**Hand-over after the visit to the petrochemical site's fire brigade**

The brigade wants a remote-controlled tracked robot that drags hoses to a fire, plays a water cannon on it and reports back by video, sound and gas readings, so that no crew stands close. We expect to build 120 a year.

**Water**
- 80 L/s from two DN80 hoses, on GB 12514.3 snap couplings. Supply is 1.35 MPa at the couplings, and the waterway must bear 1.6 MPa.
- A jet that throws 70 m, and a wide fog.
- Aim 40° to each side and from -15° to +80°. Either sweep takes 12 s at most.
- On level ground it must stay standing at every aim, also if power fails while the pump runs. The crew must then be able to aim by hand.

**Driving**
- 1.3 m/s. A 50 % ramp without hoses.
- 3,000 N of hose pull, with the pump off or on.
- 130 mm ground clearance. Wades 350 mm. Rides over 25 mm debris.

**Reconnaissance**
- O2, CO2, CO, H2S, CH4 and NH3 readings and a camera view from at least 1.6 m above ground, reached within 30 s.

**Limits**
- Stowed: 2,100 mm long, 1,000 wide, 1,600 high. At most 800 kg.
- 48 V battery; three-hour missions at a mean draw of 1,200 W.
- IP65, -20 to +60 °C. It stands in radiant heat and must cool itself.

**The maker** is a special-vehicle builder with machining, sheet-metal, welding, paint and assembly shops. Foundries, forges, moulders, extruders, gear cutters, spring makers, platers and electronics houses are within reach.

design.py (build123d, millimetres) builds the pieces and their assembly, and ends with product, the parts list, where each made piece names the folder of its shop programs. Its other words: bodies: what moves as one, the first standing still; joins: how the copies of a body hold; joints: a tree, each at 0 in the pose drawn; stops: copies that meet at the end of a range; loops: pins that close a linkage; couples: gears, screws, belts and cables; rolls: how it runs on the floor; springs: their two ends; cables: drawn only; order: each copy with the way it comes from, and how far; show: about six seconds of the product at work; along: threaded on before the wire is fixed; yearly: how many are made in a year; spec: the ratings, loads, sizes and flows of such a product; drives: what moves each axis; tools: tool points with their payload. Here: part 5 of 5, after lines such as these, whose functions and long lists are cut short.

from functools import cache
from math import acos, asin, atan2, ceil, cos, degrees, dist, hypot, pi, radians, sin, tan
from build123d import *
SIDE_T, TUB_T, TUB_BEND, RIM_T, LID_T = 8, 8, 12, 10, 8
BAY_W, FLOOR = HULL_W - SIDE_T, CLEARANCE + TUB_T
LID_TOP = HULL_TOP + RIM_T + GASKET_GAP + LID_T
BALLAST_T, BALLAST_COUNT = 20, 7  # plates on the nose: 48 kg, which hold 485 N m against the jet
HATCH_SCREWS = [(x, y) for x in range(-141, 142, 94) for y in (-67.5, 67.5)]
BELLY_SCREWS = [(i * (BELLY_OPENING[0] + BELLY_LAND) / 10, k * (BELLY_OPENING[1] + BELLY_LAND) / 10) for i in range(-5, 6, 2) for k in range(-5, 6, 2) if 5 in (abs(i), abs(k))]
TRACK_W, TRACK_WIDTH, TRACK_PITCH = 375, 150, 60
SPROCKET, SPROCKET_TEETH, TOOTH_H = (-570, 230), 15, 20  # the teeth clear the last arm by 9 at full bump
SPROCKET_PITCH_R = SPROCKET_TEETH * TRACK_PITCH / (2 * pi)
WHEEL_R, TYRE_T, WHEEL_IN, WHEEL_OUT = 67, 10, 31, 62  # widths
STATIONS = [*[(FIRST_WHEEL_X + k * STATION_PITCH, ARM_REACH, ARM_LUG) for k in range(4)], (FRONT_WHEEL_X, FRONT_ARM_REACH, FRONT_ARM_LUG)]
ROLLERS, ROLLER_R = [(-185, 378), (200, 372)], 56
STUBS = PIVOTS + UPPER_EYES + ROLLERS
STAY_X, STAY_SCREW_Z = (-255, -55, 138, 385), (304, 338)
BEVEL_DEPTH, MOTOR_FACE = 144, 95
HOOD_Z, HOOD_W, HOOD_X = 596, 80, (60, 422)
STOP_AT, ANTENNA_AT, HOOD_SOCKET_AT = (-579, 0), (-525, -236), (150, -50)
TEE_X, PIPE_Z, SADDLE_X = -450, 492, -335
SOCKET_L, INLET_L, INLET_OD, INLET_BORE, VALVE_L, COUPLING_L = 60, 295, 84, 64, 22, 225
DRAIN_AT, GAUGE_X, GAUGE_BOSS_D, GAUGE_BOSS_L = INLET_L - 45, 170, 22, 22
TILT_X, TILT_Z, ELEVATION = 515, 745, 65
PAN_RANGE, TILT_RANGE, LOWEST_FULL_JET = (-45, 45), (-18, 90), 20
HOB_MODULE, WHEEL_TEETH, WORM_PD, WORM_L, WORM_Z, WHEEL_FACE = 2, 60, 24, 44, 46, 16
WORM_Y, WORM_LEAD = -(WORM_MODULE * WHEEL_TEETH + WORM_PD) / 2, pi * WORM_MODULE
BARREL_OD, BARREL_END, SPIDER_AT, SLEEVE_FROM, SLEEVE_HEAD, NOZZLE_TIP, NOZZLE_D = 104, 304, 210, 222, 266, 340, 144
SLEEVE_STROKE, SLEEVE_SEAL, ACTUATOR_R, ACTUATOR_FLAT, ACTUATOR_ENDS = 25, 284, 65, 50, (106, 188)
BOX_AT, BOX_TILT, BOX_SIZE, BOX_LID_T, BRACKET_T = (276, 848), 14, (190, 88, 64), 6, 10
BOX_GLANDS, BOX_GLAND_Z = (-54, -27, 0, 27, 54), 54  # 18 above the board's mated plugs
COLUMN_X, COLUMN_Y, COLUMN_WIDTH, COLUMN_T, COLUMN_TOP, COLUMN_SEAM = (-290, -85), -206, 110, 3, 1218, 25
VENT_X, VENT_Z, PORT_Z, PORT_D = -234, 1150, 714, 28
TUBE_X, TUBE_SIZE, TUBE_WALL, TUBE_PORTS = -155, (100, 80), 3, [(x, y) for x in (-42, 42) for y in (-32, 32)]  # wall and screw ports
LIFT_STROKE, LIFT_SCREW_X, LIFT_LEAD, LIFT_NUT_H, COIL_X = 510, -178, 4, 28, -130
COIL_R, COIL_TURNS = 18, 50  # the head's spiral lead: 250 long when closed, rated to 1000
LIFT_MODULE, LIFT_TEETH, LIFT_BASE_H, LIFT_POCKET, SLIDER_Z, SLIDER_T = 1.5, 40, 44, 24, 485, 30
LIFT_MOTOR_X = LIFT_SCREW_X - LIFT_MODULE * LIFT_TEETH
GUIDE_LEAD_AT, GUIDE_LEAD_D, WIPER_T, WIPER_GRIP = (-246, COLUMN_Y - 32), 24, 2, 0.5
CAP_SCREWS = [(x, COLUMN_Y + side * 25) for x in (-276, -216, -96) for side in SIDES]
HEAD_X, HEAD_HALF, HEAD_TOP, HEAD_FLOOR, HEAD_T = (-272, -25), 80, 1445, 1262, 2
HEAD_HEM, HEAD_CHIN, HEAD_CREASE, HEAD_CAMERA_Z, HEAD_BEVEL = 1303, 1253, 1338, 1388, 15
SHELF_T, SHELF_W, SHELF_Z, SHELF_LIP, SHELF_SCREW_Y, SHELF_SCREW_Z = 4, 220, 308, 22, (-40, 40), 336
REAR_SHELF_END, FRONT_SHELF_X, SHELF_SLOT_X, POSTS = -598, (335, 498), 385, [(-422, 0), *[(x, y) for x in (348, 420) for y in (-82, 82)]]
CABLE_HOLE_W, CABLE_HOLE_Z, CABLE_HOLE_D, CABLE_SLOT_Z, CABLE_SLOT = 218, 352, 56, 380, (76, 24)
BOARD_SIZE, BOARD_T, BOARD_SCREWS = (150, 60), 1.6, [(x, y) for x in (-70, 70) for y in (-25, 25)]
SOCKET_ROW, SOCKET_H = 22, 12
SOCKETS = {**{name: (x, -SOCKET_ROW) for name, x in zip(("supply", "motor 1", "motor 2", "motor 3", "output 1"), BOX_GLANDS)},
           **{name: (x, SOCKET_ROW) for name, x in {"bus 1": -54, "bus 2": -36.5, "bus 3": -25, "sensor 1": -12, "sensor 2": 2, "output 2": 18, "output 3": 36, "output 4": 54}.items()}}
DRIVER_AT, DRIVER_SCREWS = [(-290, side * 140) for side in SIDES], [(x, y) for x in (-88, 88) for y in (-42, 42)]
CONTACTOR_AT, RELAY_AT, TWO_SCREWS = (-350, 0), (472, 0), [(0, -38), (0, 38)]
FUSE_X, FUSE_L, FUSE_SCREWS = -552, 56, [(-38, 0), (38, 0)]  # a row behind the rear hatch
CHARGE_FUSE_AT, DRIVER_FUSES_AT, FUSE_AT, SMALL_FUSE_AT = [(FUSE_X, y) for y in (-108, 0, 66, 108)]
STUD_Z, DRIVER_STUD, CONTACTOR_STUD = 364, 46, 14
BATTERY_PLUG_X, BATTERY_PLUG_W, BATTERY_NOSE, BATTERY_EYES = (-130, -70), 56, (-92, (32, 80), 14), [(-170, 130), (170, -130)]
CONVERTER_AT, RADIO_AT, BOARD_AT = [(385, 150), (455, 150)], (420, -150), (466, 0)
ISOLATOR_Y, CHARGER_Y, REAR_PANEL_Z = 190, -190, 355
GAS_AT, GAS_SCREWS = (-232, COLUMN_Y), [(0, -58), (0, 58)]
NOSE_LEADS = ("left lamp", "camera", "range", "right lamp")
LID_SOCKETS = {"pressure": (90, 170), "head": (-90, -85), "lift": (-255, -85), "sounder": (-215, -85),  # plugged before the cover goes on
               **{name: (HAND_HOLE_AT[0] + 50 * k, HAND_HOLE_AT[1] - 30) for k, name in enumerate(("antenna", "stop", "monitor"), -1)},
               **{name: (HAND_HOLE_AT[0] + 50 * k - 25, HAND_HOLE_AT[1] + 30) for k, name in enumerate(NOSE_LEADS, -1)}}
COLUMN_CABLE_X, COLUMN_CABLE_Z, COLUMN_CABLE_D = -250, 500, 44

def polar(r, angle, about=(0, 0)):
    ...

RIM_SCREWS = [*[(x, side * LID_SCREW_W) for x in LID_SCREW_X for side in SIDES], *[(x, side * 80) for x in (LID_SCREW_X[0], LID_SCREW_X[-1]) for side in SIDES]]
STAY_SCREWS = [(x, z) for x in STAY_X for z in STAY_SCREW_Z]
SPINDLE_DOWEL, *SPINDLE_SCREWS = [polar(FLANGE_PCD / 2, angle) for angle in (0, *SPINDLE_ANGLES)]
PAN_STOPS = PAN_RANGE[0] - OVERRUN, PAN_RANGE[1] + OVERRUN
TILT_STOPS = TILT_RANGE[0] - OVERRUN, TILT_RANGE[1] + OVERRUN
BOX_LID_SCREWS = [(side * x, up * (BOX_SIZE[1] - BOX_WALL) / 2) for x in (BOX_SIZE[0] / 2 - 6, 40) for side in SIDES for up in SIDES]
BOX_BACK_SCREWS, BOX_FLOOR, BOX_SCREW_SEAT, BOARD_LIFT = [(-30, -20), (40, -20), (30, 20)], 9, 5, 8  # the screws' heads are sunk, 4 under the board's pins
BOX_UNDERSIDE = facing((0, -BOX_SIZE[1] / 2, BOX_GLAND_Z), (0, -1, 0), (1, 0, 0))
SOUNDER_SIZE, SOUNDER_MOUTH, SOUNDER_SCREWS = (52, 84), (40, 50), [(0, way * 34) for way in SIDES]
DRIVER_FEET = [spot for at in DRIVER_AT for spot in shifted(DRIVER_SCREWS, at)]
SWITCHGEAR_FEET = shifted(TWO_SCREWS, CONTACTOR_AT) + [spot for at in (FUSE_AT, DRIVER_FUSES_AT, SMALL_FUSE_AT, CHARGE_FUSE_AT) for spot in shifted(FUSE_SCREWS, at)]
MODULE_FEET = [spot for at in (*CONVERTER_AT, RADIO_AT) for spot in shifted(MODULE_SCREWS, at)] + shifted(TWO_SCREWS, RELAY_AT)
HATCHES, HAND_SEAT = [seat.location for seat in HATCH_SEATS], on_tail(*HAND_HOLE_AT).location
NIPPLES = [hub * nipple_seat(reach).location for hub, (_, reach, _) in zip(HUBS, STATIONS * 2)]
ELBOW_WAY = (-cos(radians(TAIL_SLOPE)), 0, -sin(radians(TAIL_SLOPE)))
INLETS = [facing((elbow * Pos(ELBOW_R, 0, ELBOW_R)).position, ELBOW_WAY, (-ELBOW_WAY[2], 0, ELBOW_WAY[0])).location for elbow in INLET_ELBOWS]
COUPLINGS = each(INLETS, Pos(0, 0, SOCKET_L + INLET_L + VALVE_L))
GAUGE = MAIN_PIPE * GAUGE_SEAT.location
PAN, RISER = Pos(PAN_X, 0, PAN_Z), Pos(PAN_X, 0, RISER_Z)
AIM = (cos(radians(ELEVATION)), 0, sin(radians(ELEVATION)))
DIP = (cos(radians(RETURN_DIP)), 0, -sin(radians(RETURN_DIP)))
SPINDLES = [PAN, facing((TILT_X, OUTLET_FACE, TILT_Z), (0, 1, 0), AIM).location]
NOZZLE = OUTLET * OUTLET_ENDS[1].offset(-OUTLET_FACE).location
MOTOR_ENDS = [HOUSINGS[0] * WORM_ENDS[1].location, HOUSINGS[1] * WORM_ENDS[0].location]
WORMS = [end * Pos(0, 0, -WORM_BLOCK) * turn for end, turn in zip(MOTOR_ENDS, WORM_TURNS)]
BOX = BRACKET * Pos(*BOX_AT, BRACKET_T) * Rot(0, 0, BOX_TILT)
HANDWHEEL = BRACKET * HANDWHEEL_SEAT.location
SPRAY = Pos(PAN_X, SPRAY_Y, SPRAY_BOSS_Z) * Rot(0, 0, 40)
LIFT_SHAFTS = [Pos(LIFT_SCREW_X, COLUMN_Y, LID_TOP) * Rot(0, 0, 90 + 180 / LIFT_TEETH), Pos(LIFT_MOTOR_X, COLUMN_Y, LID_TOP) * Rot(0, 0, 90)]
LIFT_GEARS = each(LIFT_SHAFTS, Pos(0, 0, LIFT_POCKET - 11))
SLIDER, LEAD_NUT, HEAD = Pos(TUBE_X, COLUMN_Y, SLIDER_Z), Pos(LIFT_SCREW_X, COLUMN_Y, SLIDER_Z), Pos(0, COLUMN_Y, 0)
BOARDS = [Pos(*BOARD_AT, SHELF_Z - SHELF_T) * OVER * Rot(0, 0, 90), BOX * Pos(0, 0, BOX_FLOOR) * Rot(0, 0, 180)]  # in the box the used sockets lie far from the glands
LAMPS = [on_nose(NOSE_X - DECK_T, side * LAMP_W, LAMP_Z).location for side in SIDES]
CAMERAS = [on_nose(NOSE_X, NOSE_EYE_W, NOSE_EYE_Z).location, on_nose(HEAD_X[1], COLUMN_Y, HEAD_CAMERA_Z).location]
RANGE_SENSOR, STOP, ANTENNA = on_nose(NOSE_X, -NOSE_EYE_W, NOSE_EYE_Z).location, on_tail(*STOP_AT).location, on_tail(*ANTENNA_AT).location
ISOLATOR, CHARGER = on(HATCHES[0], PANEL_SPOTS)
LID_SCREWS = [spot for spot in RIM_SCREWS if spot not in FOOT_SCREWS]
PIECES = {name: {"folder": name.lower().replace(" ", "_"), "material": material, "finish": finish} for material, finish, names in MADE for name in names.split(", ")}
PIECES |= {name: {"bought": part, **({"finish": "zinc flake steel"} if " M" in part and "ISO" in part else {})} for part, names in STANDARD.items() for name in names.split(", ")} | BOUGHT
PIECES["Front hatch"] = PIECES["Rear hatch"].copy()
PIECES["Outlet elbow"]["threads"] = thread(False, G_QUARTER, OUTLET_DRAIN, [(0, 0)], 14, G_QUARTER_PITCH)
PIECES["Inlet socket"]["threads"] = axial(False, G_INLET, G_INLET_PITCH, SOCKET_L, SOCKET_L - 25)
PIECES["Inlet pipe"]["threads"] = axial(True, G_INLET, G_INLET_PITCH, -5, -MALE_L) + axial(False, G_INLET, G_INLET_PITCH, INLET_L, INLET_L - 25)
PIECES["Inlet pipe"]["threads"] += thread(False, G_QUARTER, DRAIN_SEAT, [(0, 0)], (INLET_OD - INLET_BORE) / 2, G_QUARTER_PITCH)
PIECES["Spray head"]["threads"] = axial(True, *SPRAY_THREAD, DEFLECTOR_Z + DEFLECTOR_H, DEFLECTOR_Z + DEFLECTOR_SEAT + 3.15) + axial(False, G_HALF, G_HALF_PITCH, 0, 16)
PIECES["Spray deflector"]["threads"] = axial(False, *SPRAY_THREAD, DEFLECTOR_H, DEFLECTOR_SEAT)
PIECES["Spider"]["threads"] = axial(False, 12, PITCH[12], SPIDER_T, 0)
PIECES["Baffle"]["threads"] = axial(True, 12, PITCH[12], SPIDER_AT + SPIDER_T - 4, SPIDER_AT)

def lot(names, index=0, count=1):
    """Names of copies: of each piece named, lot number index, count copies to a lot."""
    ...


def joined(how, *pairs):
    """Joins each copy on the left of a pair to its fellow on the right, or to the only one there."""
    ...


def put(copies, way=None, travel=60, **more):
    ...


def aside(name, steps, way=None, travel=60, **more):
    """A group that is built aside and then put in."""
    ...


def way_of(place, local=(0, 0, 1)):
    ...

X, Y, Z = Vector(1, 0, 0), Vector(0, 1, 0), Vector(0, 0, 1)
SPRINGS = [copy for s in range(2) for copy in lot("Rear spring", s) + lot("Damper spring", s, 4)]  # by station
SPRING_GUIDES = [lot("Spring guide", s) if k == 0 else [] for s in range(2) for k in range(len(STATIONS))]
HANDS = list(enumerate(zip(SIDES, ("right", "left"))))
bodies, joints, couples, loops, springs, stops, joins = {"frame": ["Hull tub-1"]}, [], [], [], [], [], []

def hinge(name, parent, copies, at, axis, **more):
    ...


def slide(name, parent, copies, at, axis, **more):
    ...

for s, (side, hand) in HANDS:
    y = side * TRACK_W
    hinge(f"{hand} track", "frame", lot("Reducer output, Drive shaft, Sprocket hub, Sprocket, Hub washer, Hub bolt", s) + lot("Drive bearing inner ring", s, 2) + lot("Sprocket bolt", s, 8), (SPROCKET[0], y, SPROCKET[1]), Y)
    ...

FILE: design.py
def rotor_of(k):
    return lot("Spindle, Spindle dowel, Spindle circlip, Worm wheel key, Worm wheel, Stop collar, Spigot O-ring", k) + lot("Swivel bearing inner ring", k, 2) + lot("Spindle screw", k, len(SPINDLE_SCREWS))


UNIT_SCREWS = lot("Unit screw", 0, len(DRIVER_FEET + SWITCHGEAR_FEET + MODULE_FEET + GAS_SCREWS))
REAR_UNIT_SCREWS, FRONT_UNIT_SCREWS, GAS_UNIT_SCREWS = UNIT_SCREWS[:-len(MODULE_FEET) - 2], UNIT_SCREWS[-len(MODULE_FEET) - 2:-2], UNIT_SCREWS[-2:]
BOX_COPIES = lot("Driver box, Driver box gasket, Driver box lid") + lot("Driver box sealing washer, Driver box screw", 0, 3) + lot("Box lid screw", 0, len(BOX_LID_SCREWS)) + lot("Box gland", 0, 5) + lot("Control board", 1) + lot("Board spacer, Board screw", 1, 4)
hinge("pan", "frame", lot("Riser elbow, Return bend, Spray valve, Spray valve coil, Coil nut, Spray head, Spray deflector, Box bracket, Handwheel, Handwheel screw") + BOX_COPIES + lot("Bracket screw", 0, 3)
      + lot("Gear housing, Swivel O-ring, Worm cap, Worm seal, Motor adapter, Monitor motor", 0, 2) + lot("Swivel bearing outer ring, Worm bearing outer ring", 0, 4) + lot("Gear housing screw", 0, 12)
      + lot("Worm end screw", 0, 16) + lot("Monitor motor screw", 0, 8), PAN.position, Z, range=list(PAN_RANGE))
hinge("tilt", "pan", lot("Outlet elbow, Barrel, Spider, Spider circlip, Baffle, Sleeve O-ring, Sleeve actuator") + rotor_of(1) + ["Spigot O-ring-4", "Drain valve-3"] + lot("Barrel screw", 0, 6) + lot("Actuator screw", 0, 3),
      (TILT_X, 0, TILT_Z), -Y, range=[limit - ELEVATION for limit in TILT_RANGE])
slide("pattern", "tilt", lot("Pattern sleeve, Sleeve actuator rod"), NOZZLE.position, AIM, range=[-SLEEVE_STROKE, 0])
for k, (axis_name, along) in enumerate((("pan", X), ("tilt", DIP))):
    hinge(f"{axis_name} worm", "pan", lot("Worm, Monitor motor shaft", k) + lot("Worm bearing inner ring", k, 2), WORMS[k].position, along)
    couples.append({"follows": f"{axis_name} worm", "drive": axis_name, "ratio": WHEEL_TEETH, "between": lot("Worm, Worm wheel", k)})
    joins += joined("press", (lot("Swivel bearing inner ring", k, 2) + lot("Spindle dowel", k), lot("Spindle", k)), (lot("Worm bearing inner ring", k, 2), lot("Worm", k)), (lot("Worm seal", k), lot("Worm cap", k)),
                    (lot("Worm bearing outer ring", k, 2) + lot("Swivel bearing outer ring", 2 * k), lot("Gear housing", k)), (lot("Swivel bearing outer ring", 2 * k + 1), [("Riser elbow-1", "Return bend-1")[k]]))
slide("lift", "frame", lot("Lift tube, Lift slider, Lead nut, Head tray, Head hood, Head rib, Gas sensor module") + lot("Head cheek", 0, 2) + lot("Lead nut screw, Slider sleeve, Slider screw, Tray screw, Head screw", 0, 4)
      + ["Camera-2", "Panel nut-2", "Panel socket-2", "Gland nut-2", *GAS_UNIT_SCREWS], SLIDER.position, Z, range=[0, LIFT_STROKE])
hinge("lead screw", "frame", lot("Lead screw, Lift gear, Gear set screw, Lift stop washer, Lift stop screw") + lot("Lift bearing inner ring", 0, 2), LIFT_SHAFTS[0].position, Z)
hinge("lift rotor", "frame", ["Lift motor shaft-1", "Lift gear-2", "Gear set screw-2"], LIFT_SHAFTS[1].position, Z)
couples += [{"follows": "lead screw", "drive": "lift", "ratio": -360 / LIFT_LEAD, "between": ["Lead screw-1", "Lead nut-1"], "unit": True},
            {"follows": "lift rotor", "drive": "lead screw", "ratio": -1, "between": ["Lift gear-2", "Lift gear-1"]}]
stops += [{"joint": "lift", "at": LIFT_STROKE, "between": ["Lead nut-1", "Lift stop washer-1"]},
          *[{"joint": "pan", "at": at, "between": ["Riser elbow-1", "Stop collar-1"]} for at in PAN_STOPS],
          *[{"joint": "tilt", "at": at - ELEVATION, "between": ["Stop collar-2", "Return bend-1"]} for at in TILT_STOPS]]

# Steel is MAG welded, stainless pipe and the aluminium castings TIG welded. Every screw is set with medium thread lock;
# screws that reach into the hull, and the G1/2 and G1/4 threads, take a locking thread sealant.
# The riser elbow and the return bend are welded in a jig, with 4043 filler and their sockets as cast; both sockets and the spray's thread are machined on the weldment.
# The worm drives, the lift's gears and its screw are packed with a waterproof grease for -30 C.
# The seats under pressed inner rings are k5; most are drawn at their nominal size
joins += joined("weld", (lot("Shelf post", 0, len(POSTS)) + lot("Hull rim, Belly frame") + lot("Tow eye", 0, 4) + ["Ballast plate-1"], ["Hull tub-1"]), (lot("Ballast plate", 0, BALLAST_COUNT)[1:], lot("Ballast plate", 0, BALLAST_COUNT - 1)), (lot("Bulkhead", 0, 2), ["Belly frame-1"]), (lot("Battery rail", 0, 2), ["Belly hatch-1"]),
                (lot("Pipe elbow", 0, 2) + ["Main pipe-1"], ["Pipe tee-1"]), (lot("Inlet socket", 0, 2), lot("Pipe elbow", 0, 2)), (["Pipe elbow-3", "Pipe saddle-1", "Gauge socket-1"], ["Main pipe-1"]),
                (["Pipe elbow-3"] + lot("Pedestal leg", 0, 2), ["Pedestal plate-1"]),
                (lot("Right deck side, Left deck side, Right deck flank, Left deck flank, Deck hood") + lot("Lamp panel", 0, 2) + lot("Hand cover nut", 0, 4), ["Deck top-1"]),
                (lot("Right deck flank, Left deck flank"), lot("Right deck side, Left deck side")), (lot("Lamp panel", 0, 2), lot("Right deck side, Left deck side")),
                (lot("Inner column, Column foot"), ["Outer column-1"]), (lot("Column foot, Column rib"), ["Inner column-1"]),
                (lot("Head cheek", 0, 2) + ["Head rib-1"], ["Head hood-1"]), (["Return bend-1"], ["Riser elbow-1"]))
joins += joined("snap", *[(lot("Bulkhead grommet", k, 2) + lot("Slot grommet", k), lot("Bulkhead", k)) for k in range(2)], (["Column grommet-1"], ["Inner column-1"]), (["Shelf grommet-1"], ["Front shelf-1"]))
joins += joined("glue", (lot("Tyre", 0, 20), lot("Road wheel", 0, 20)))
joins += joined("press", (["Spider-1"], ["Barrel-1"]), (lot("Slider sleeve", 0, 4), ["Lift slider-1"]), (["Port plug-1"], ["Outer column-1"]), (lot("Lift bearing outer ring", 0, 2) + ["Lead grip-1"], ["Lift base-1"]), (lot("Lift bearing inner ring", 0, 2), ["Lead screw-1"]))


def one_by_one(copies, way, travel=60):
    return [put([copy], way, travel) for copy in copies]


def bearing(name, index, way, travel=60):
    return put(lot(f"{name} bearing inner ring, {name} bearing outer ring", index), way, travel)


def hull_steps():
    steps = [put(["Hull tub-1"]), put(["Belly frame-1"], Z, 300), put(lot("Bulkhead", 0, 2) + lot("Shelf post", 0, len(POSTS)), Z, 300), put(lot("Tow eye", 0, 2), X), *one_by_one(lot("Ballast plate", 0, BALLAST_COUNT), X), put(lot("Tow eye", 1, 2), -X)]
    for s, (side, _) in HANDS:
        steps += [put(lot("Hull side", s), Y * side), put(lot("Stub", s, len(STUBS)) + lot("Stay", s, len(STAY_X)) + lot("Tensioner pad, Tensioner lug", s), Y * side)]
    return steps + [put(["Hull rim-1"], Z), put(lot("Bulkhead grommet", 0, 2) + ["Slot grommet-1"], -X, 20), put(lot("Bulkhead grommet", 1, 2) + ["Slot grommet-2"], X, 20)]


def drive_steps(s, side, hand):
    """Each bearing is first pressed into or onto one piece. For the last stroke a stepped anvil backs the housing and, through the seal's empty bore, the outboard inner ring."""
    out = Y * side
    gearmotor = [put(lot("Reducer case, Reducer output, Reducer input", s)), put(lot("Track motor, Track motor shaft", s), X, 80), put(lot("Track motor screw", s, 4), X, 30)]
    shaft = [put(lot("Drive housing", s)), bearing("Drive", 2 * s + 1, -out, 90), *aside(f"{hand} shaft and bearing", [put(lot("Drive shaft", s)), bearing("Drive", 2 * s, -out, 90)], -out, 140),
             put(lot("Drive shaft seal", s), out, 80), put(lot("Drive housing O-ring", s), -out, 80)]
    sprocket = [put(lot("Sprocket hub", s)), put(lot("Sprocket", s), out), put(lot("Sprocket bolt", s, 8), out)]
    return [*aside(f"{hand} gearmotor", gearmotor, path=[tuple(out * -35), (27, 0, 0), (0, 0, 300)]), *aside(f"{hand} drive shaft", shaft, out, 120), *[put(lot(name, s, 4), out) for name in ("Drive housing sealing washer", "Drive housing screw")],
            *aside(f"{hand} sprocket", sprocket, out, 80), *one_by_one(lot("Hub washer, Hub bolt", s), out)]


def running_gear_steps(s, side, hand):
    """One bolt holds the idler's slide until the track is on and tensioned; all four are then torqued from outside."""
    out, washers, bolts = Y * side, lot("Slide washer", s, 4), lot("Slide bolt", s, 4)
    steps = [*aside(f"{hand} idler slide", [put(lot("Idler slide", s)), put(lot("Idler axle", s), out)], out), put(washers[1:2], out), put(bolts[1:2], out),
             *aside(f"{hand} tension bolt", [put(lot("Tension bolt", s)), put(lot("Tension lock nut", s), X)], path=[(-48, 0, 0), tuple(out * 220)]),
             *aside(f"{hand} idler", [put(lot("Idler", s)), bearing("Idler", 2 * s, -out), put(lot("Idler spacer", s), out, 130), bearing("Idler", 2 * s + 1, out)], out, 130),
             *one_by_one(lot("Idler washer, Idler bolt, Idler cap", s), out), put(lot("Idler cap screw", s, 4), out)]
    for k in range(len(STATIONS)):
        n = 5 * s + k
        station = [put(lot("Swing arm", 4 * s + k) if k < 4 else lot("Front arm", s)), put(lot("Wheel hub, Lug bush", n), -Y, 80), put(lot("Grease nipple", n), way_of(NIPPLES[n])), put(lot("Wheel axle", n), Y, 110)]
        for face, way in ((2 * n, -Y), (2 * n + 1, Y)):
            station += [*one_by_one(lot("Arm bush, Pivot seal", face), way), bearing("Wheel", face, way), put(lot("Wheel support ring", face), way),
                        *aside(f"wheel {face + 1}", [put(lot("Road wheel", face)), put(lot("Tyre", face), way)], way), put(lot("Wheel screw", face), way)]
        damper = [put(lot("Damper body, Damper rod", n)), *one_by_one(SPRING_GUIDES[n], -Z, 110), put(lot("Bump stop", n), -Z), put([SPRINGS[n]], -Z, 110), put(lot("Damper clevis", n), -Z)]
        station += [*aside(f"damper {n + 1}", damper, path=[(0, 0, 10), (-20, 0, 40), (0, 0, 60)]), put(lot("Clevis pin", n), out, 70), put(lot("Clevis nut", n), -out)]
        steps += aside(f"{hand} station {k + 1}", station, out, 140)
    for n in (2 * s, 2 * s + 1):
        inner, middle, outer = ([copy] for copy in lot("Roller spacer", n, 3))
        roller = [put(lot("Top roller", n)), bearing("Roller", 2 * n, -out), put(middle, out), bearing("Roller", 2 * n + 1, out)]
        steps += [put(inner, out, 80), *aside(f"top roller {n + 1}", roller, out, 80), put(outer, out)]
    return steps + [put(lot("Side plate", s), path=[tuple(out * 60)]), put(lot("Side plate bolt", s, len(STUBS)) + lot("Stay screw", s, len(STAY_SCREWS)), out),
                    put(lot("Track", s), in_place="wound"),  # the endless track is slipped on with the sprocket unbolted and the idler backed off, then tensioned
                    *[put(copies[:1] + copies[2:], out, 170) for copies in (washers, bolts)]]


def electric_steps():
    """The two shelves are screwed down and wired from above, with the lid off."""
    rear = [put(["Rear shelf-1"]), put(lot("Motor driver", 0, 2) + lot("Contactor, Main fuse, Driver fuse box, Converter fuse, Charge fuse"), Z), put(REAR_UNIT_SCREWS, Z)]
    front = [put(["Front shelf-1"]), put(lot("Converter 24 V, Converter 12 V, Radio, Drive relay, Shelf grommet"), Z), put(FRONT_UNIT_SCREWS, Z),
             put(lot("Board spacer", 0, 4), -Z), put(["Control board-1"], -Z), put(lot("Board screw", 0, 4), -Z)]
    screws = lot("Shelf screw", 0, len(SHELF_SCREW_Y) + len(POSTS))
    return [*aside("rear shelf", rear, path=[(0, 0, 0.5), (-5, 0, 0), (0, 0, 160)]), *aside("front shelf", front, Z, 160), put(screws[:2], -X, 520), put(screws[2:], Z, 140),
            put(lot("Isolator switch, Charging socket"), -X, 80), put(["Panel nut-6", "Panel nut-7"], X), put(["Battery plug-1"], X), put(lot("Battery plug screw", 0, 2), X)]


def lid_steps():
    """Only the track motors and their drivers need the lid off again. The leads above it unplug at its sockets."""
    return [put(["Lid gasket-1"], Z), put(lot("Lid stop washer", 0, len(RIM_SCREWS)), Z), put(["Lid-1"], Z), put(lot("Lid screw", 0, len(LID_SCREWS)) + lot("Lid socket", 0, len(LID_SOCKETS)), Z)]


def service_steps():
    """The battery goes into the finished robot, and the four service covers are shut last."""
    battery = [put(["Belly hatch-1"]), put(lot("Battery rail", 0, 2), Z), put(["Belly gasket-1"], Z), put(lot("Belly stop washer", 0, len(BELLY_SCREWS)), Z), put(["Battery-1"], Z), put(lot("Battery screw", 0, 4), Z, 260)]
    steps = [*aside("battery", battery, -Z, 270), put(lot("Belly screw", 0, len(BELLY_SCREWS)), -Z)]
    for k, hatch in enumerate(lot("Rear hatch, Front hatch")):
        steps += [put(copies, way_of(HATCHES[k])) for copies in (lot("Hatch gasket", k), lot("Hatch stop washer", k, len(HATCH_SCREWS)), [hatch], lot("Hatch screw", k, len(HATCH_SCREWS)))]
    return steps + [put(["Hand cover-1"], way_of(HAND_SEAT)), put(lot("Hand cover screw", 0, 4), way_of(HAND_SEAT))]


def lift_steps():
    drive = [put(["Lift base-1"]), put(["Lead grip-1"], Z), bearing("Lift", 0, Z), bearing("Lift", 1, Z), put(lot("Lift motor, Lift motor shaft"), Z), put(lot("Lift motor screw", 0, 4), -Z),
             *aside("lift tube", [put(["Lift tube-1"]), *aside("slider", [put(["Lift slider-1"]), put(lot("Slider sleeve", 0, 4), Z)], -Z), put(lot("Slider screw", 0, 4), -Z), *aside("lead screw", [put(lot("Lead screw, Lead nut")), *one_by_one(lot("Lift stop washer, Lift stop screw"), Z)], -Z, 620),
                                  put(lot("Lead nut screw", 0, 4), -Z)], Z, 80),
             *one_by_one(lot("Lift gear", 0, 2), -Z), put(["Gear set screw-1"], way_of(LIFT_GEARS[0], X)), put(["Gear set screw-2"], Y)]
    column = [put(["Outer column-1"]), put(["Inner column-1"], Y), put(["Column foot-1"], -Z), put(["Column rib-1", "Port plug-1"], X), put(["Column grommet-1"], Y)]
    return [*aside("lift", drive, Z, 80), put(lot("Lift base screw", 0, 4), Z), *aside("column", column, Z, 860), put(lot("Column rim screw, Column screw", 0, 2), Z)]


def deck_steps():
    back = way_of(INLETS[0])
    manifold = [put(["Pipe tee-1"]), put(["Pipe elbow-1"], -Y), put(["Pipe elbow-2"], Y), put(lot("Inlet socket", 0, 2), back), put(["Main pipe-1"], X), put(["Pipe elbow-3"], X),
                put(["Pedestal plate-1"], Z), put(lot("Pedestal leg", 0, 2) + ["Pipe saddle-1"], -Z), *one_by_one(lot("Gauge socket, Pressure transmitter"), Y)]
    up = way_of(STOP)
    cover = [put(["Deck top-1"]), put(["Right deck flank-1"], (0, -1, 1)), put(["Left deck flank-1"], (0, 1, 1)), put(["Right deck side-1"], -Y, 160), put(["Left deck side-1"], Y, 160),
             put(lot("Lamp panel", 0, 2), -Z, 130), put(lot("Hand cover nut", 0, 4), -up, 220), put(["Deck hood-1"], Z), put(["Panel socket-1"], Z), put(["Gland nut-1"], -Z, 250),
             put(lot("Lamp", 0, 2) + lot("Camera, Range sensor"), X), put(lot("Lamp nut", 0, 2) + ["Panel nut-1", "Panel nut-3"], path=[(-55, 0, 0), (0, 0, -100)]),
             put(lot("Emergency stop button, Antenna"), up), put(["Panel nut-4", "Panel nut-5"], -up, 170)]
    return [*aside("manifold", manifold, Z), put(lot("Manifold screw", 0, 10), Z), *aside("deck cover", cover, Z, 900), put(lot("Deck screw", 0, 4), -Y, 14), put(lot("Deck screw", 1, 4), Y, 14),
            *[put(copies, back, 100) for k, name in enumerate(("Inlet pipe", "Check valve")) for copies in (lot("Inlet gasket", k, 2), lot(name, 0, 2))], put(lot("Inlet gasket", 2, 2), back, 100),
            *[put(lot("Hose coupling, Release ring", s), back, 100) for s in range(2)], put(lot("Drain valve", 0, 2), way_of(INLETS[0], X))]


def head_steps():
    """The coiled lead is drawn out of the tube and plugged under the tray before that is screwed down."""
    tray = [put(["Head tray-1"]), put(["Panel socket-2"], -Z), put(["Gland nut-2", "Gas sensor module-1"], Z, 90), put(GAS_UNIT_SCREWS, Z, 90)]
    hood = [put(["Head hood-1"]), put(["Head cheek-1"], -Y), put(["Head cheek-2"], Y), put(["Head rib-1", "Camera-2"], X), put(["Panel nut-2"], path=[(-55, 0, 0), (0, 0, -160)])]
    sounder = [put(["Sounder-1"]), put(["Sounder gasket-1"], -Y)]
    return [put(["Lift guide-1"], Z, 260), put(lot("Guide screw", 0, 3), Y), *aside("sounder", sounder, path=[(0, 2, 0), (0, 0, 130)]), put(lot("Sounder screw", 0, 2), -Y),
            put(["Lift guide-2"], Z, 100), put(lot("Guide screw", 1, 3), Y), *one_by_one(lot("Lift wiper, Column cap"), Z), put(lot("Column cap screw", 0, len(CAP_SCREWS)), Z),
            *aside("head tray", tray, Z), put(lot("Tray screw", 0, 4), Z, 90), *aside("head hood", hood, Z, 120), put(lot("Head screw", 0, 2), -Y), put(lot("Head screw", 1, 2), Y)]


def swivel_steps(k, name):
    up, motor, key = way_of(SPINDLES[k]), way_of(MOTOR_ENDS[k]), way_of(SPINDLES[k], X)
    steps = [put(lot("Spindle", k)), put(lot("Spindle dowel, Spigot O-ring", k), -up), put(lot("Gear housing", k), up, 120), bearing("Swivel", 2 * k, up, 120),
             put(lot("Worm wheel key", k), path=[tuple(key * 6), tuple(up * 100)]), *one_by_one(lot("Worm wheel, Stop collar", k), up, 100), bearing("Swivel", 2 * k + 1, up), put(lot("Spindle circlip", k), up),
             put(lot("Worm", k), motor, 160, lead=WORM_LEAD, at=tuple(WORMS[k].position)), bearing("Worm", 2 * k, motor), bearing("Worm", 2 * k + 1, -motor),
             put(lot("Worm cap", k), -motor), put(lot("Worm seal", k), -motor), put(lot("Worm end screw", k + 2, 4), -motor),
             put(lot("Motor adapter", k), motor), put(lot("Worm end screw", k, 4), motor), put(lot("Monitor motor, Monitor motor shaft", k), motor), put(lot("Monitor motor screw", k, 4), motor, 130)]
    return [put(lot("Swivel O-ring", k), -up), *aside(name, steps, -up, 65), put(lot("Gear housing screw", k, 6), -up, 200)]


def monitor_steps():
    aim, below, peg, sockets = Vector(AIM), way_of(NOZZLE, X), way_of(HANDWHEEL), way_of(BOX * BOX_UNDERSIDE.location)
    nozzle = [put(["Barrel-1"]), *one_by_one(lot("Spider, Spider circlip"), aim, 100), put(["Sleeve O-ring-1"], aim), put(["Spigot O-ring-4"], -aim)]
    sleeve = [put(lot("Sleeve actuator, Sleeve actuator rod"), below), put(lot("Actuator screw", 0, 3), below), put(["Pattern sleeve-1"], aim, 120), put(["Baffle-1"], aim, 140)]  # the actuator's rod is turned into the sleeve's lug
    box = [put(["Driver box-1"], -Y), put(lot("Driver box sealing washer", 0, 3), -Y), put(lot("Driver box screw", 0, 3) + lot("Board spacer", 1, 4), -Y), put(["Control board-2"], -Y), put(lot("Board screw", 1, 4), -Y), put(lot("Box gland", 0, 5), sockets, 20),
           *one_by_one(lot("Driver box gasket, Driver box lid"), -Y), put(lot("Box lid screw", 0, len(BOX_LID_SCREWS)), -Y)]
    steps = [put(["Riser elbow-1"]), put(["Return bend-1"], Y), *swivel_steps(1, "tilt swivel"),
             put(["Outlet elbow-1"], path=[(0, -12, 0), (150, 0, 0)]), put(lot("Spindle screw", 1, len(SPINDLE_SCREWS)), -Y, 160), put(["Drain valve-3"], -aim),
             *aside("nozzle", nozzle, aim), put(lot("Barrel screw", 0, 6), aim, 240), *sleeve, *swivel_steps(0, "pan swivel"),
             put(["Riser-1"], -Z), put(lot("Spindle screw", 0, len(SPINDLE_SCREWS)), -Z, 110), put(["Spigot O-ring-3"], -Z),
             *one_by_one(lot("Spray valve, Spray head, Spray deflector"), Z), *one_by_one(lot("Spray valve coil, Coil nut"), way_of(SPRAY, -X)), put(["Box bracket-1"], -Y), put(lot("Bracket screw", 0, 3), -Y), *box,
             *one_by_one(lot("Handwheel, Handwheel screw"), peg)]
    return [*aside("monitor", steps, Z), put(lot("Riser screw", 0, 4), Z, 200)]


order = hull_steps()
for s, (side, hand) in HANDS:
    order += drive_steps(s, side, hand)
order += electric_steps() + lid_steps() + lift_steps() + deck_steps() + head_steps()
for s, (side, hand) in HANDS:
    order += running_gear_steps(s, side, hand)
order += monitor_steps() + service_steps()


def cable(d, *way, bend=4, finish="black rubber"):
    """A cable along corners, rounded to a radius of bend x d where there is room; a name says which body carries the corners after it."""
    corners, body = [], "frame"
    for item in way:
        if isinstance(item, str):
            body = item
        else:
            corners.append((body, Vector(item)))
    legs = [b - a for (_, a), (_, b) in zip(corners, corners[1:])]
    turns = [0, *[tan(radians(a.get_angle(b)) / 2) for a, b in zip(legs, legs[1:])], 0]
    room = [leg.length / max(a + b, 0.001) for leg, a, b in zip(legs, turns, turns[1:])]
    through = [(*corners[0], legs[0])]
    for k, (body, spot) in enumerate(corners[1:-1]):
        back = min(bend * d, room[k], room[k + 1]) * turns[k + 1]
        through += [(body, spot - legs[k].normalized() * back, legs[k]), (body, spot + legs[k + 1].normalized() * back, legs[k + 1])]
    through.append((*corners[-1], legs[-1]))
    kept = [p for p, q in zip(through, through[1:]) if (q[1] - p[1]).length > 1] + through[-1:]
    return {"d": d, "finish": finish, "through": [[body, [round(v, 2) for v in spot], [round(v, 4) for v in leg.normalized()]] for body, spot, leg in kept]}


def point(place, *local):
    return (place * Pos(*local)).position


def from_controller(socket, z):
    """Down from a socket of the vehicle controller, back under the shelf, and up through its slot to a height."""
    spot = point(BOARDS[0], *SOCKETS[socket], BOARD_LIFT + BOARD_T + SOCKET_H)
    row = 1 if spot.X > BOARD_AT[0] else -1
    low, slot = spot.Z - 34 - 6 * row, (SHELF_SLOT_X - 5 * row, 0.7 * spot.Y)
    return [spot, (spot.X, spot.Y, low), (*slot, low), (*slot, z)]


def from_box(socket, drop):
    """Up from a socket of the monitor's board, over the board, and out through the gland in line with it."""
    x, y = SOCKETS[socket]
    return ["pan", point(BOARDS[1], x, y, BOARD_LIFT + BOARD_T + SOCKET_H), point(BOX, -x, -y, BOX_GLAND_Z), point(BOX, -x, -BOX_SIZE[1] / 2 - drop, BOX_GLAND_Z)]


def through_lid(socket, below, above):
    return [(*LID_SOCKETS[socket], z) for z in (below, above)]


def along_wall(side, y, z, *xs):
    """Through the bulkheads' holes."""
    return [(x, side * CABLE_HOLE_W + y, CABLE_HOLE_Z + z) for x in xs]


def to_hand_hole(socket, lane, above):
    """From the front shelf along the left wall, in a lane of its own, and up through a socket under the hand hole."""
    (x, _), (y, z) = LID_SOCKETS[socket], polar(17, 150 + 40 * lane)
    return [(375, CABLE_HOLE_W + y, 364), *along_wall(1, y, z, 345, -152), (x, CABLE_HOLE_W + y + 8, 390), *through_lid(socket, 390, above)]


def to_nose(socket, unit_at, depth):
    """On from such a socket, forward over the lid, and across to a unit in the nose."""
    k = NOSE_LEADS.index(socket)
    x, y, z, back = 505 - 12 * k, 232 - 8 * k, 470, point(unit_at, 0, 0, -depth)
    return [*to_hand_hole(socket, 3 + k, z), (LID_SOCKETS[socket][0], y, z), (x, y, z), *[(x, back.Y, z)] * (k > 0), back - X * 30, back]

def coil(z0, z1, turns):
    return [(*polar(COIL_R * 2 ** 0.5, 90 * k, (COIL_X, COLUMN_Y)), z0 + (z1 - z0) * k / (4 * turns)) for k in range(4 * turns)]


RED, GREY = "red rubber", "grey rubber"
(DRIVER_X, DRIVER_W), PLUG_X, PLUG_Z = DRIVER_AT[1], BATTERY_PLUG_X[0], CABLE_SLOT_Z + 2
BRANCH_X, SMALL_FUSE_TOP, RELAY_TOP = FUSE_X + FUSE_L / 2, SHELF_Z + 50, SHELF_Z + 48
CONTACTOR_IN, CONTACTOR_OUT = CONTACTOR_AT[0] - CONTACTOR_STUD, CONTACTOR_AT[0] + CONTACTOR_STUD
ISOLATOR_X, RADIO_TOP, CONVERTER_TOP = point(ISOLATOR, 0, 0, -55).X, SHELF_Z + 36, SHELF_Z + 32
TILT_MOTOR = MOTOR_ENDS[1]
MICROPHONE_PINS = polar(6.4, 0, LID_SOCKETS["sounder"])
COIL_MIDDLE, ON_LID = (SLIDER_Z + HEAD_FLOOR) / 2, LID_TOP + 4
HEAD_COIL = [*coil(SLIDER_Z + 90, COIL_MIDDLE - 75, COIL_TURNS // 2), (COIL_X, COLUMN_Y, COIL_MIDDLE - 30), "lift", (COIL_X, COLUMN_Y, COIL_MIDDLE + 30), *coil(COIL_MIDDLE + 75, HEAD_FLOOR - 90, COIL_TURNS // 2)]

# Supply rails
#   48 V, 250 A: battery plug, main fuse, isolator and contactor on 35 mm2; then a 100 A fuse and 25 mm2 to each track's driver (80 A, 200 A peak).
#     The battery's protection board guards the 0.4 m up to the main fuse.
#   48 V, 40 A: charging socket, through the charge fuse and the battery plug, to the protection board, on 6 mm2.
#   48 V, 20 A: from behind the isolator through the converter fuse to the two fused converters, on 4 mm2.
#   24 V for logic, 4 A fuse on each board: converter to the vehicle controller, and through its bus socket 1, with CAN, to the monitor's board.
#   24 V for motors, 10 A fuse: from the same converter through the drive relay's contact, on cores and a plane of its own, to the bridges of both boards.
#   12 V, 10 A: converter to the radio, which feeds the nose camera and, by the coiled cable, the gas module and the head camera over their Ethernet leads.
# Stop loop
#   Output 1 feeds the coils of the contactor and of the drive relay, side by side, in series with the stop button. The button so takes the power from all six drives
#   without the controller: the track brakes close, and the worms and screws hold the rest. Each board measures the motor rail, and waits for a reset after a stop.
# Loads
#   Track motors: phases on three cores of 16 mm2, encoder and brake on an 8-core lead, each from its own driver; the drivers hang on bus socket 2, the radio on bus socket 3.
#   Vehicle controller: motor 1 drives the lift; outputs 2 and 3 the lamps; output 4 the sounder; sensor 1 is the range sensor, sensor 2 the pressure transmitter.
#   The sounder's lead has four cores: two from output 4, and the microphone's screened pair, which goes on from the lid socket to the radio.
#   Monitor's board: motors 1, 2 and 3 drive tilt, sleeve and pan; output 1 the spray valve.
#   Each half bridge has a 5 A fuse. Each motor socket has 24 V and CAN for an absolute encoder, and an input for a potentiometer; the controller holds the measured current to 3.5 A.
#   Each output has a 1 A fuse. Both boards are one design, so each has spare sockets.
# Jet interlock
#   The reaction has an arm of 0.745 cos e - 0.88 sin e metres about the last road wheel, and the hoses' pull one of 0.25 through the slings; the robot's weight holds 2200 N m, and the ballast 485 more.
#   At 1.0 MPa the jet gives 3600 N, and 1440 N m at 20 degrees; the fog gives 1800 N, and 1770 N m at -18. At the waterway's 16 bar they give 1700 and 2090 N m.
#   The interlock goes by position, whatever the pressure: the nozzle passes under 20 degrees only with the sleeve at fog, and the sleeve leaves fog only above them.
#   Worm and sleeve screw lock themselves, so a run-up of the pump, the stop button, a blown fuse or a flat battery finds the robot in a pose that stands.
#   The inclinometer raises the 20 degrees on a slope, and takes the springs' pitch, 3 to 4 degrees at these limits, out of the aim.
# Hose pull
#   With hoses on, the drivers stop at the rated 3700 N, which takes 925 N m through the slings, and 1850 at the couplings if those are left off. The robot drives forward only
#   with the nozzle at 40 degrees or above, where the jet hardly tips it. The nozzle goes lower only once the robot has backed off the hoses.
#   The 4600 N, a short overload, is for towing by the eyes, whose arm is 0.2; the couplings bear it as a snatch.
cables = [
    cable(11, (PLUG_X, 0, PLUG_Z), (-160, 0, PLUG_Z), (-200, 0, 394), (-290, FUSE_AT[1], 384), (-450, FUSE_AT[1], 384), (-495, FUSE_AT[1], 366), (BRANCH_X, FUSE_AT[1], 366), finish=RED),
    cable(11, (BRANCH_X, FUSE_AT[1], 340), (-462, FUSE_AT[1], 340), (-462, ISOLATOR_Y + 5.5, REAR_PANEL_Z), (ISOLATOR_X, ISOLATOR_Y + 5.5, REAR_PANEL_Z), finish=RED),
    cable(11, (ISOLATOR_X, ISOLATOR_Y - 5.5, REAR_PANEL_Z), (-500, ISOLATOR_Y - 5.5, REAR_PANEL_Z), (-430, 0, STUD_Z), (CONTACTOR_IN - 4, 0, STUD_Z), finish=RED),
    cable(11, (CONTACTOR_OUT, -4, STUD_Z), (CONTACTOR_OUT, -62, STUD_Z), (-440, -62, 345), (-490, 0, 345), (BRANCH_X, 0, 345), finish=RED),
    cable(8, point(CHARGER, 0, 0, -36), (-485, CHARGER_Y, REAR_PANEL_Z), (-485, CHARGE_FUSE_AT[1] - 8, 348), (BRANCH_X, CHARGE_FUSE_AT[1] - 8, 348)),
    cable(8, (BRANCH_X, CHARGE_FUSE_AT[1] + 8, 348), (-480, CHARGE_FUSE_AT[1] + 8, 348), (-430, -80, 394), (-215, -34, 394), (-165, -34, PLUG_Z), (PLUG_X, -34, PLUG_Z)),
    cable(5, (ISOLATOR_X, ISOLATOR_Y, REAR_PANEL_Z - 9), (-504, ISOLATOR_Y, REAR_PANEL_Z - 9), (-504, SMALL_FUSE_AT[1], 346), (BRANCH_X, SMALL_FUSE_AT[1], 346), finish=RED),
    cable(5, (*SMALL_FUSE_AT, SMALL_FUSE_TOP), (*SMALL_FUSE_AT, 384), (-440, CABLE_HOLE_W + 6, 380), *along_wall(1, 6, 16, -200, 345), (378, 180, 368), (378, 180, CONVERTER_TOP), finish=RED, bend=3.3),
    cable(5, (DRIVER_X + DRIVER_STUD, DRIVER_W + 4, STUD_Z), *along_wall(1, -5, 16, DRIVER_X + DRIVER_STUD, 345), (392, 180, STUD_Z), (392, 180, CONVERTER_TOP), bend=3.3),
    cable(7, (CONVERTER_AT[0][0], 160, CONVERTER_TOP), (CONVERTER_AT[0][0], 160, 372), (CONVERTER_AT[1][0], 160, 372), (CONVERTER_AT[1][0], 160, CONVERTER_TOP)),
    cable(7, (405, 120, CONVERTER_TOP), (405, 120, 386), (RELAY_AT[0] + 12, 18, 386), (RELAY_AT[0] + 12, 18, RELAY_TOP)),
    cable(8, *from_controller("supply", 392), (RELAY_AT[0] - 12, 18, 392), (RELAY_AT[0] - 12, 18, RELAY_TOP)),
    cable(6, (CONVERTER_AT[1][0], 120, CONVERTER_TOP), (CONVERTER_AT[1][0], 120, 372), (435, -120, 372), (435, -120, RADIO_TOP)),
    cable(5, *from_controller("bus 3", 366), (410, -120, 366), (410, -120, RADIO_TOP)),
    cable(5, *from_controller("bus 2", 374), (385, -CABLE_HOLE_W + 20, 368), *along_wall(-1, 20, 6, 340, -170), (-180, -170, 335), (DRIVER_X + 80, -150, 335), bend=3.3),
    cable(5, (DRIVER_X - 80, -100, 322), (-400, -100, 322), (-400, 100, 322), (DRIVER_X - 80, 100, 322)),
    cable(5, *from_controller("output 1", 384), (RELAY_AT[0] + 12, -18, 384), (RELAY_AT[0] + 12, -18, RELAY_TOP)),
    cable(5, (RELAY_AT[0] - 12, -18, RELAY_TOP), (RELAY_AT[0] - 12, -18, 378), (430, CABLE_HOLE_W, 378), *along_wall(1, 0, 0, 360, -180), (-180, 20, 325), (CONTACTOR_AT[0] + 28, 20, 325), bend=3.3),
    cable(5, (CONTACTOR_AT[0] - 28, 18, 335), (-405, 18, 335), (-405, 80, 392), (-290, 80, 392), *through_lid("stop", 392, 470), (-290, 92, 470), (-360, 92, 470), (-390, 88, 430), (-530, 88, 430), (-572, 88, 466),
          point(STOP, 0, 0, -67), point(STOP, 0, 0, -42), bend=3.3),
    cable(5, *from_controller("sensor 2", PLUG_Z), (340, 0, PLUG_Z), (300, 0, PLUG_Z), (260, 10, 390), *through_lid("pressure", 390, PIPE_Z), (GAUGE_X, LID_SOCKETS["pressure"][1], PIPE_Z), point(GAUGE, 0, 0, 62), bend=3.3),
    cable(6, *from_controller("motor 1", 384), (365, -CABLE_HOLE_W - 8, 380), *along_wall(-1, -8, 18, 335, -170), (LID_SOCKETS["lift"][0], -170, 385), *through_lid("lift", 385, COLUMN_CABLE_Z - 8), (LIFT_MOTOR_X - 8, COLUMN_Y + 19.5, COLUMN_CABLE_Z - 8), bend=3.3),
    cable(5, *from_controller("output 4", 394), (365, -CABLE_HOLE_W + 5, 388), *along_wall(-1, 5, 21, 335, -160), (LID_SOCKETS["sounder"][0], -160, 388), *through_lid("sounder", 388, COLUMN_CABLE_Z + 10),
          (-256, -125, COLUMN_CABLE_Z + 10), (-256, -176, COLUMN_CABLE_Z + 10), (-256, -176, 850), (*GUIDE_LEAD_AT, 980), (*GUIDE_LEAD_AT, VENT_Z - SOUNDER_SIZE[1] / 2)),
    cable(3, (RADIO_AT[0] - 55, -160, 320), (347, -160, 320), *along_wall(-1, -4, -17, 347, -190), (MICROPHONE_PINS[0], -180, 380), (*MICROPHONE_PINS, 380), (*MICROPHONE_PINS, LID_TOP - LID_T)),
    cable(5, (400, -185, RADIO_TOP), (400, -185, 396), *to_hand_hole("antenna", 0, 480), (-370, 105, 480), (-370, 75, 430), (-370, -140, 430), (-370, -240, 475), point(ANTENNA, 0, 0, -62), point(ANTENNA, 0, 0, -20), bend=3.3),
    cable(5, (RADIO_AT[0] - 55, -185, 336), (348, -190, 338), *along_wall(-1, 12, -10, 335, -20), (LID_SOCKETS["head"][0], -195, 390), *through_lid("head", 390, 470), (COIL_X, -85, 470), (COIL_X, -85, ON_LID),
          (COIL_X, COLUMN_Y, ON_LID), (COIL_X, COLUMN_Y, SLIDER_Z + 45), *HEAD_COIL, (COIL_X, COLUMN_Y, HEAD_FLOOR - 45), (COIL_X, COLUMN_Y, HEAD_FLOOR + 40), (GAS_AT[0] + 28, COLUMN_Y, HEAD_FLOOR + 40)),
    cable(5, "lift", (GAS_AT[0] + 28, COLUMN_Y, HEAD_FLOOR + 66), (-160, COLUMN_Y, HEAD_FLOOR + 66), (-120, COLUMN_Y, HEAD_CAMERA_Z), point(CAMERAS[1], 0, 0, -48)),
    cable(7, *from_controller("bus 1", PLUG_Z), *to_hand_hole("monitor", 1, 475), (-60, 115, 475), (70, 75, 548), (*HOOD_SOCKET_AT, 548), (*HOOD_SOCKET_AT, HOOD_Z), bend=3.3),
    cable(7, (*HOOD_SOCKET_AT, HOOD_Z), (*HOOD_SOCKET_AT, 730), (160, -150, 750), "pan", (175, -180, 645), *from_box("supply", 165)[:0:-1], bend=6),
    cable(6, *from_box("motor 3", 92), (400, -125, 705), (405, -120, 630), (482, -85, 630), point(MOTOR_ENDS[0], 0, -26, 95), bend=7),
    cable(6, *from_box("motor 2", 75), (380, -130, 738), (450, -125, 790), (480, -115, 665), "tilt", point(NOZZLE, 95, 0, -10) - Y * 105, point(NOZZLE, ACTUATOR_R, 0, 135) - Y * 85, point(NOZZLE, ACTUATOR_R, 0, 135) - Y * 17, bend=8),
    cable(6, *from_box("motor 1", 55), (400, -115, 765), (398, -60, 900), point(TILT_MOTOR, 0, 0, 160) - Y * 70, point(TILT_MOTOR, 0, 0, 145), point(TILT_MOTOR, 0, 0, 112)),
    cable(5, *from_box("output 1", 60), (330, -185, 750), (420, -160, 760), (410, -75, 900), point(SPRAY, -35, -80, 25), point(SPRAY, -35, -17, 25), bend=6, finish=GREY),
    cable(5, *from_controller("sensor 1", 362), *to_nose("range", RANGE_SENSOR, 45), bend=3.3),
    cable(5, (420, -135, RADIO_TOP), (420, -135, 396), *to_nose("camera", CAMERAS[0], 48), bend=3.3),
]
for s, (side, hand) in HANDS:
    y, box = side * DRIVER_W, side * (BAY_W - BEVEL_DEPTH + 90)
    cables += [cable(9, (BRANCH_X, side * 20, 322), (-494, side * 20, 322), (-450, y, 322), (-415, y, STUD_Z), (DRIVER_X - DRIVER_STUD - 4, y, STUD_Z), finish=RED),
               cable(9, (PLUG_X, side * 16, PLUG_Z), (-190, side * 16, PLUG_Z - 4), (-205, side * 100, STUD_Z + 2), (DRIVER_X + DRIVER_STUD + 3, y - side * 3, STUD_Z)),
               *[cable(d, (x, y + side * 55, 342), (x, side * 239, 342), (x, side * 239, SPROCKET[1]), (x, box, SPROCKET[1]), bend=3.3, finish=finish) for d, x, finish in (*[(8, x, "orange rubber") for x in (-357, -346, -335)], (7, -315, "black rubber"))],
               cable(5, *from_controller(f"output {s + 2}", 370), *to_nose(f"{hand} lamp", LAMPS[s], 40), bend=3.3)]


def drive_on(distance):
    radii = {"track": SPROCKET_PITCH_R, "road wheel": WHEEL_R, "top roller": ROLLER_R}
    return {"roll": distance} | {joint["name"]: round(degrees(distance / r)) for joint in joints for word, r in radii.items() if word in joint["name"]}


product = {
    "name": "Tracked firefighting robot with water cannon",
    "yearly": 120,
    "pieces": PIECES,
    "bodies": bodies, "joins": joins, "joints": joints, "loops": loops, "couples": couples, "springs": springs, "stops": stops, "cables": cables, "order": order,
    "rolls": {"along": [1, 0, 0], "wheels": []},
    "drives": [
        *[{"joint": f"{hand} track", "by": lot("Track motor, Track motor shaft", s), "rated": 265, "peak": 660, "speed": 600, "brake": True} for s, (_, hand) in HANDS],
        *[{"joint": name, "by": lot("Monitor motor, Monitor motor shaft", k), "rated": 90, "peak": 125, "speed": 9} for k, name in enumerate(("pan", "tilt"))],
        {"joint": "pattern", "by": lot("Sleeve actuator, Sleeve actuator rod"), "rated": 500, "peak": 750, "speed": 6},
        {"joint": "lift", "by": lot("Lift motor, Lift motor shaft"), "rated": 450, "peak": 900, "speed": 20},
    ],
    "tools": [{"on": "Pattern sleeve-1", "at": tuple(NOZZLE.position + Vector(AIM) * NOZZLE_TIP), "payload_kg": 1.5},  # the water in the barrel
              {"on": "Head tray-1", "at": (TUBE_X, COLUMN_Y, HEAD_FLOOR), "payload_kg": 3}],
    "show": [{"move": drive_on(SPROCKET_TEETH * TRACK_PITCH), "seconds": 1.5}, {"move": {"lift": LIFT_STROKE, "tilt": -40}, "seconds": 1.5}, {"move": {"pan": 40}, "seconds": 1}, {"move": {"pan": -40, "pattern": -SLEEVE_STROKE}, "seconds": 1.5},
             {"move": {"pan": 0, "tilt": 0, "pattern": 0, "lift": 0}, "seconds": 1.5}],
    "spec": {
        "grams": 738000,
        "size": [None, 2 * TRACK_W + TRACK_WIDTH, HEAD_TOP], "volts": 48, "ip": 65, "use": "vehicle, outdoor, wet", "celsius": [-20, 60],
        "watts": 1200, "run_hours": 3,  # the mean draw of a mission; the two track motors give 6 kW
        "flows": [{"of": "water", "bar": 13.5, "in": tuple(point(coupling, 0, 0, COUPLING_L - 10)), "out": tuple(point(NOZZLE, 28, 0, NOZZLE_TIP - 5))} for coupling in COUPLINGS],
        "loads": [{"on": "Barrel-1", "newtons": 3600, "way": tuple(-Vector(AIM)), "at": tuple(point(NOZZLE, 0, 0, BARREL_END))},  # the jet's reaction at 1.0 MPa
                  {"on": "Outlet elbow-1", "newtons": 3600, "way": (-cos(radians(LOWEST_FULL_JET)), 0, -sin(radians(LOWEST_FULL_JET))), "at": (TILT_X, 0, TILT_Z)},
                  *[{"on": f"Hose coupling-{s + 1}", "newtons": 2300, "way": ELBOW_WAY} for s in range(2)], {"on": "Tow eye-1", "newtons": 4600, "way": [1, 0, 0]},
                  *[{"in": copy, "bar": 16} for copy in ("Main pipe-1", "Riser elbow-1", "Barrel-1")]],
    },
}
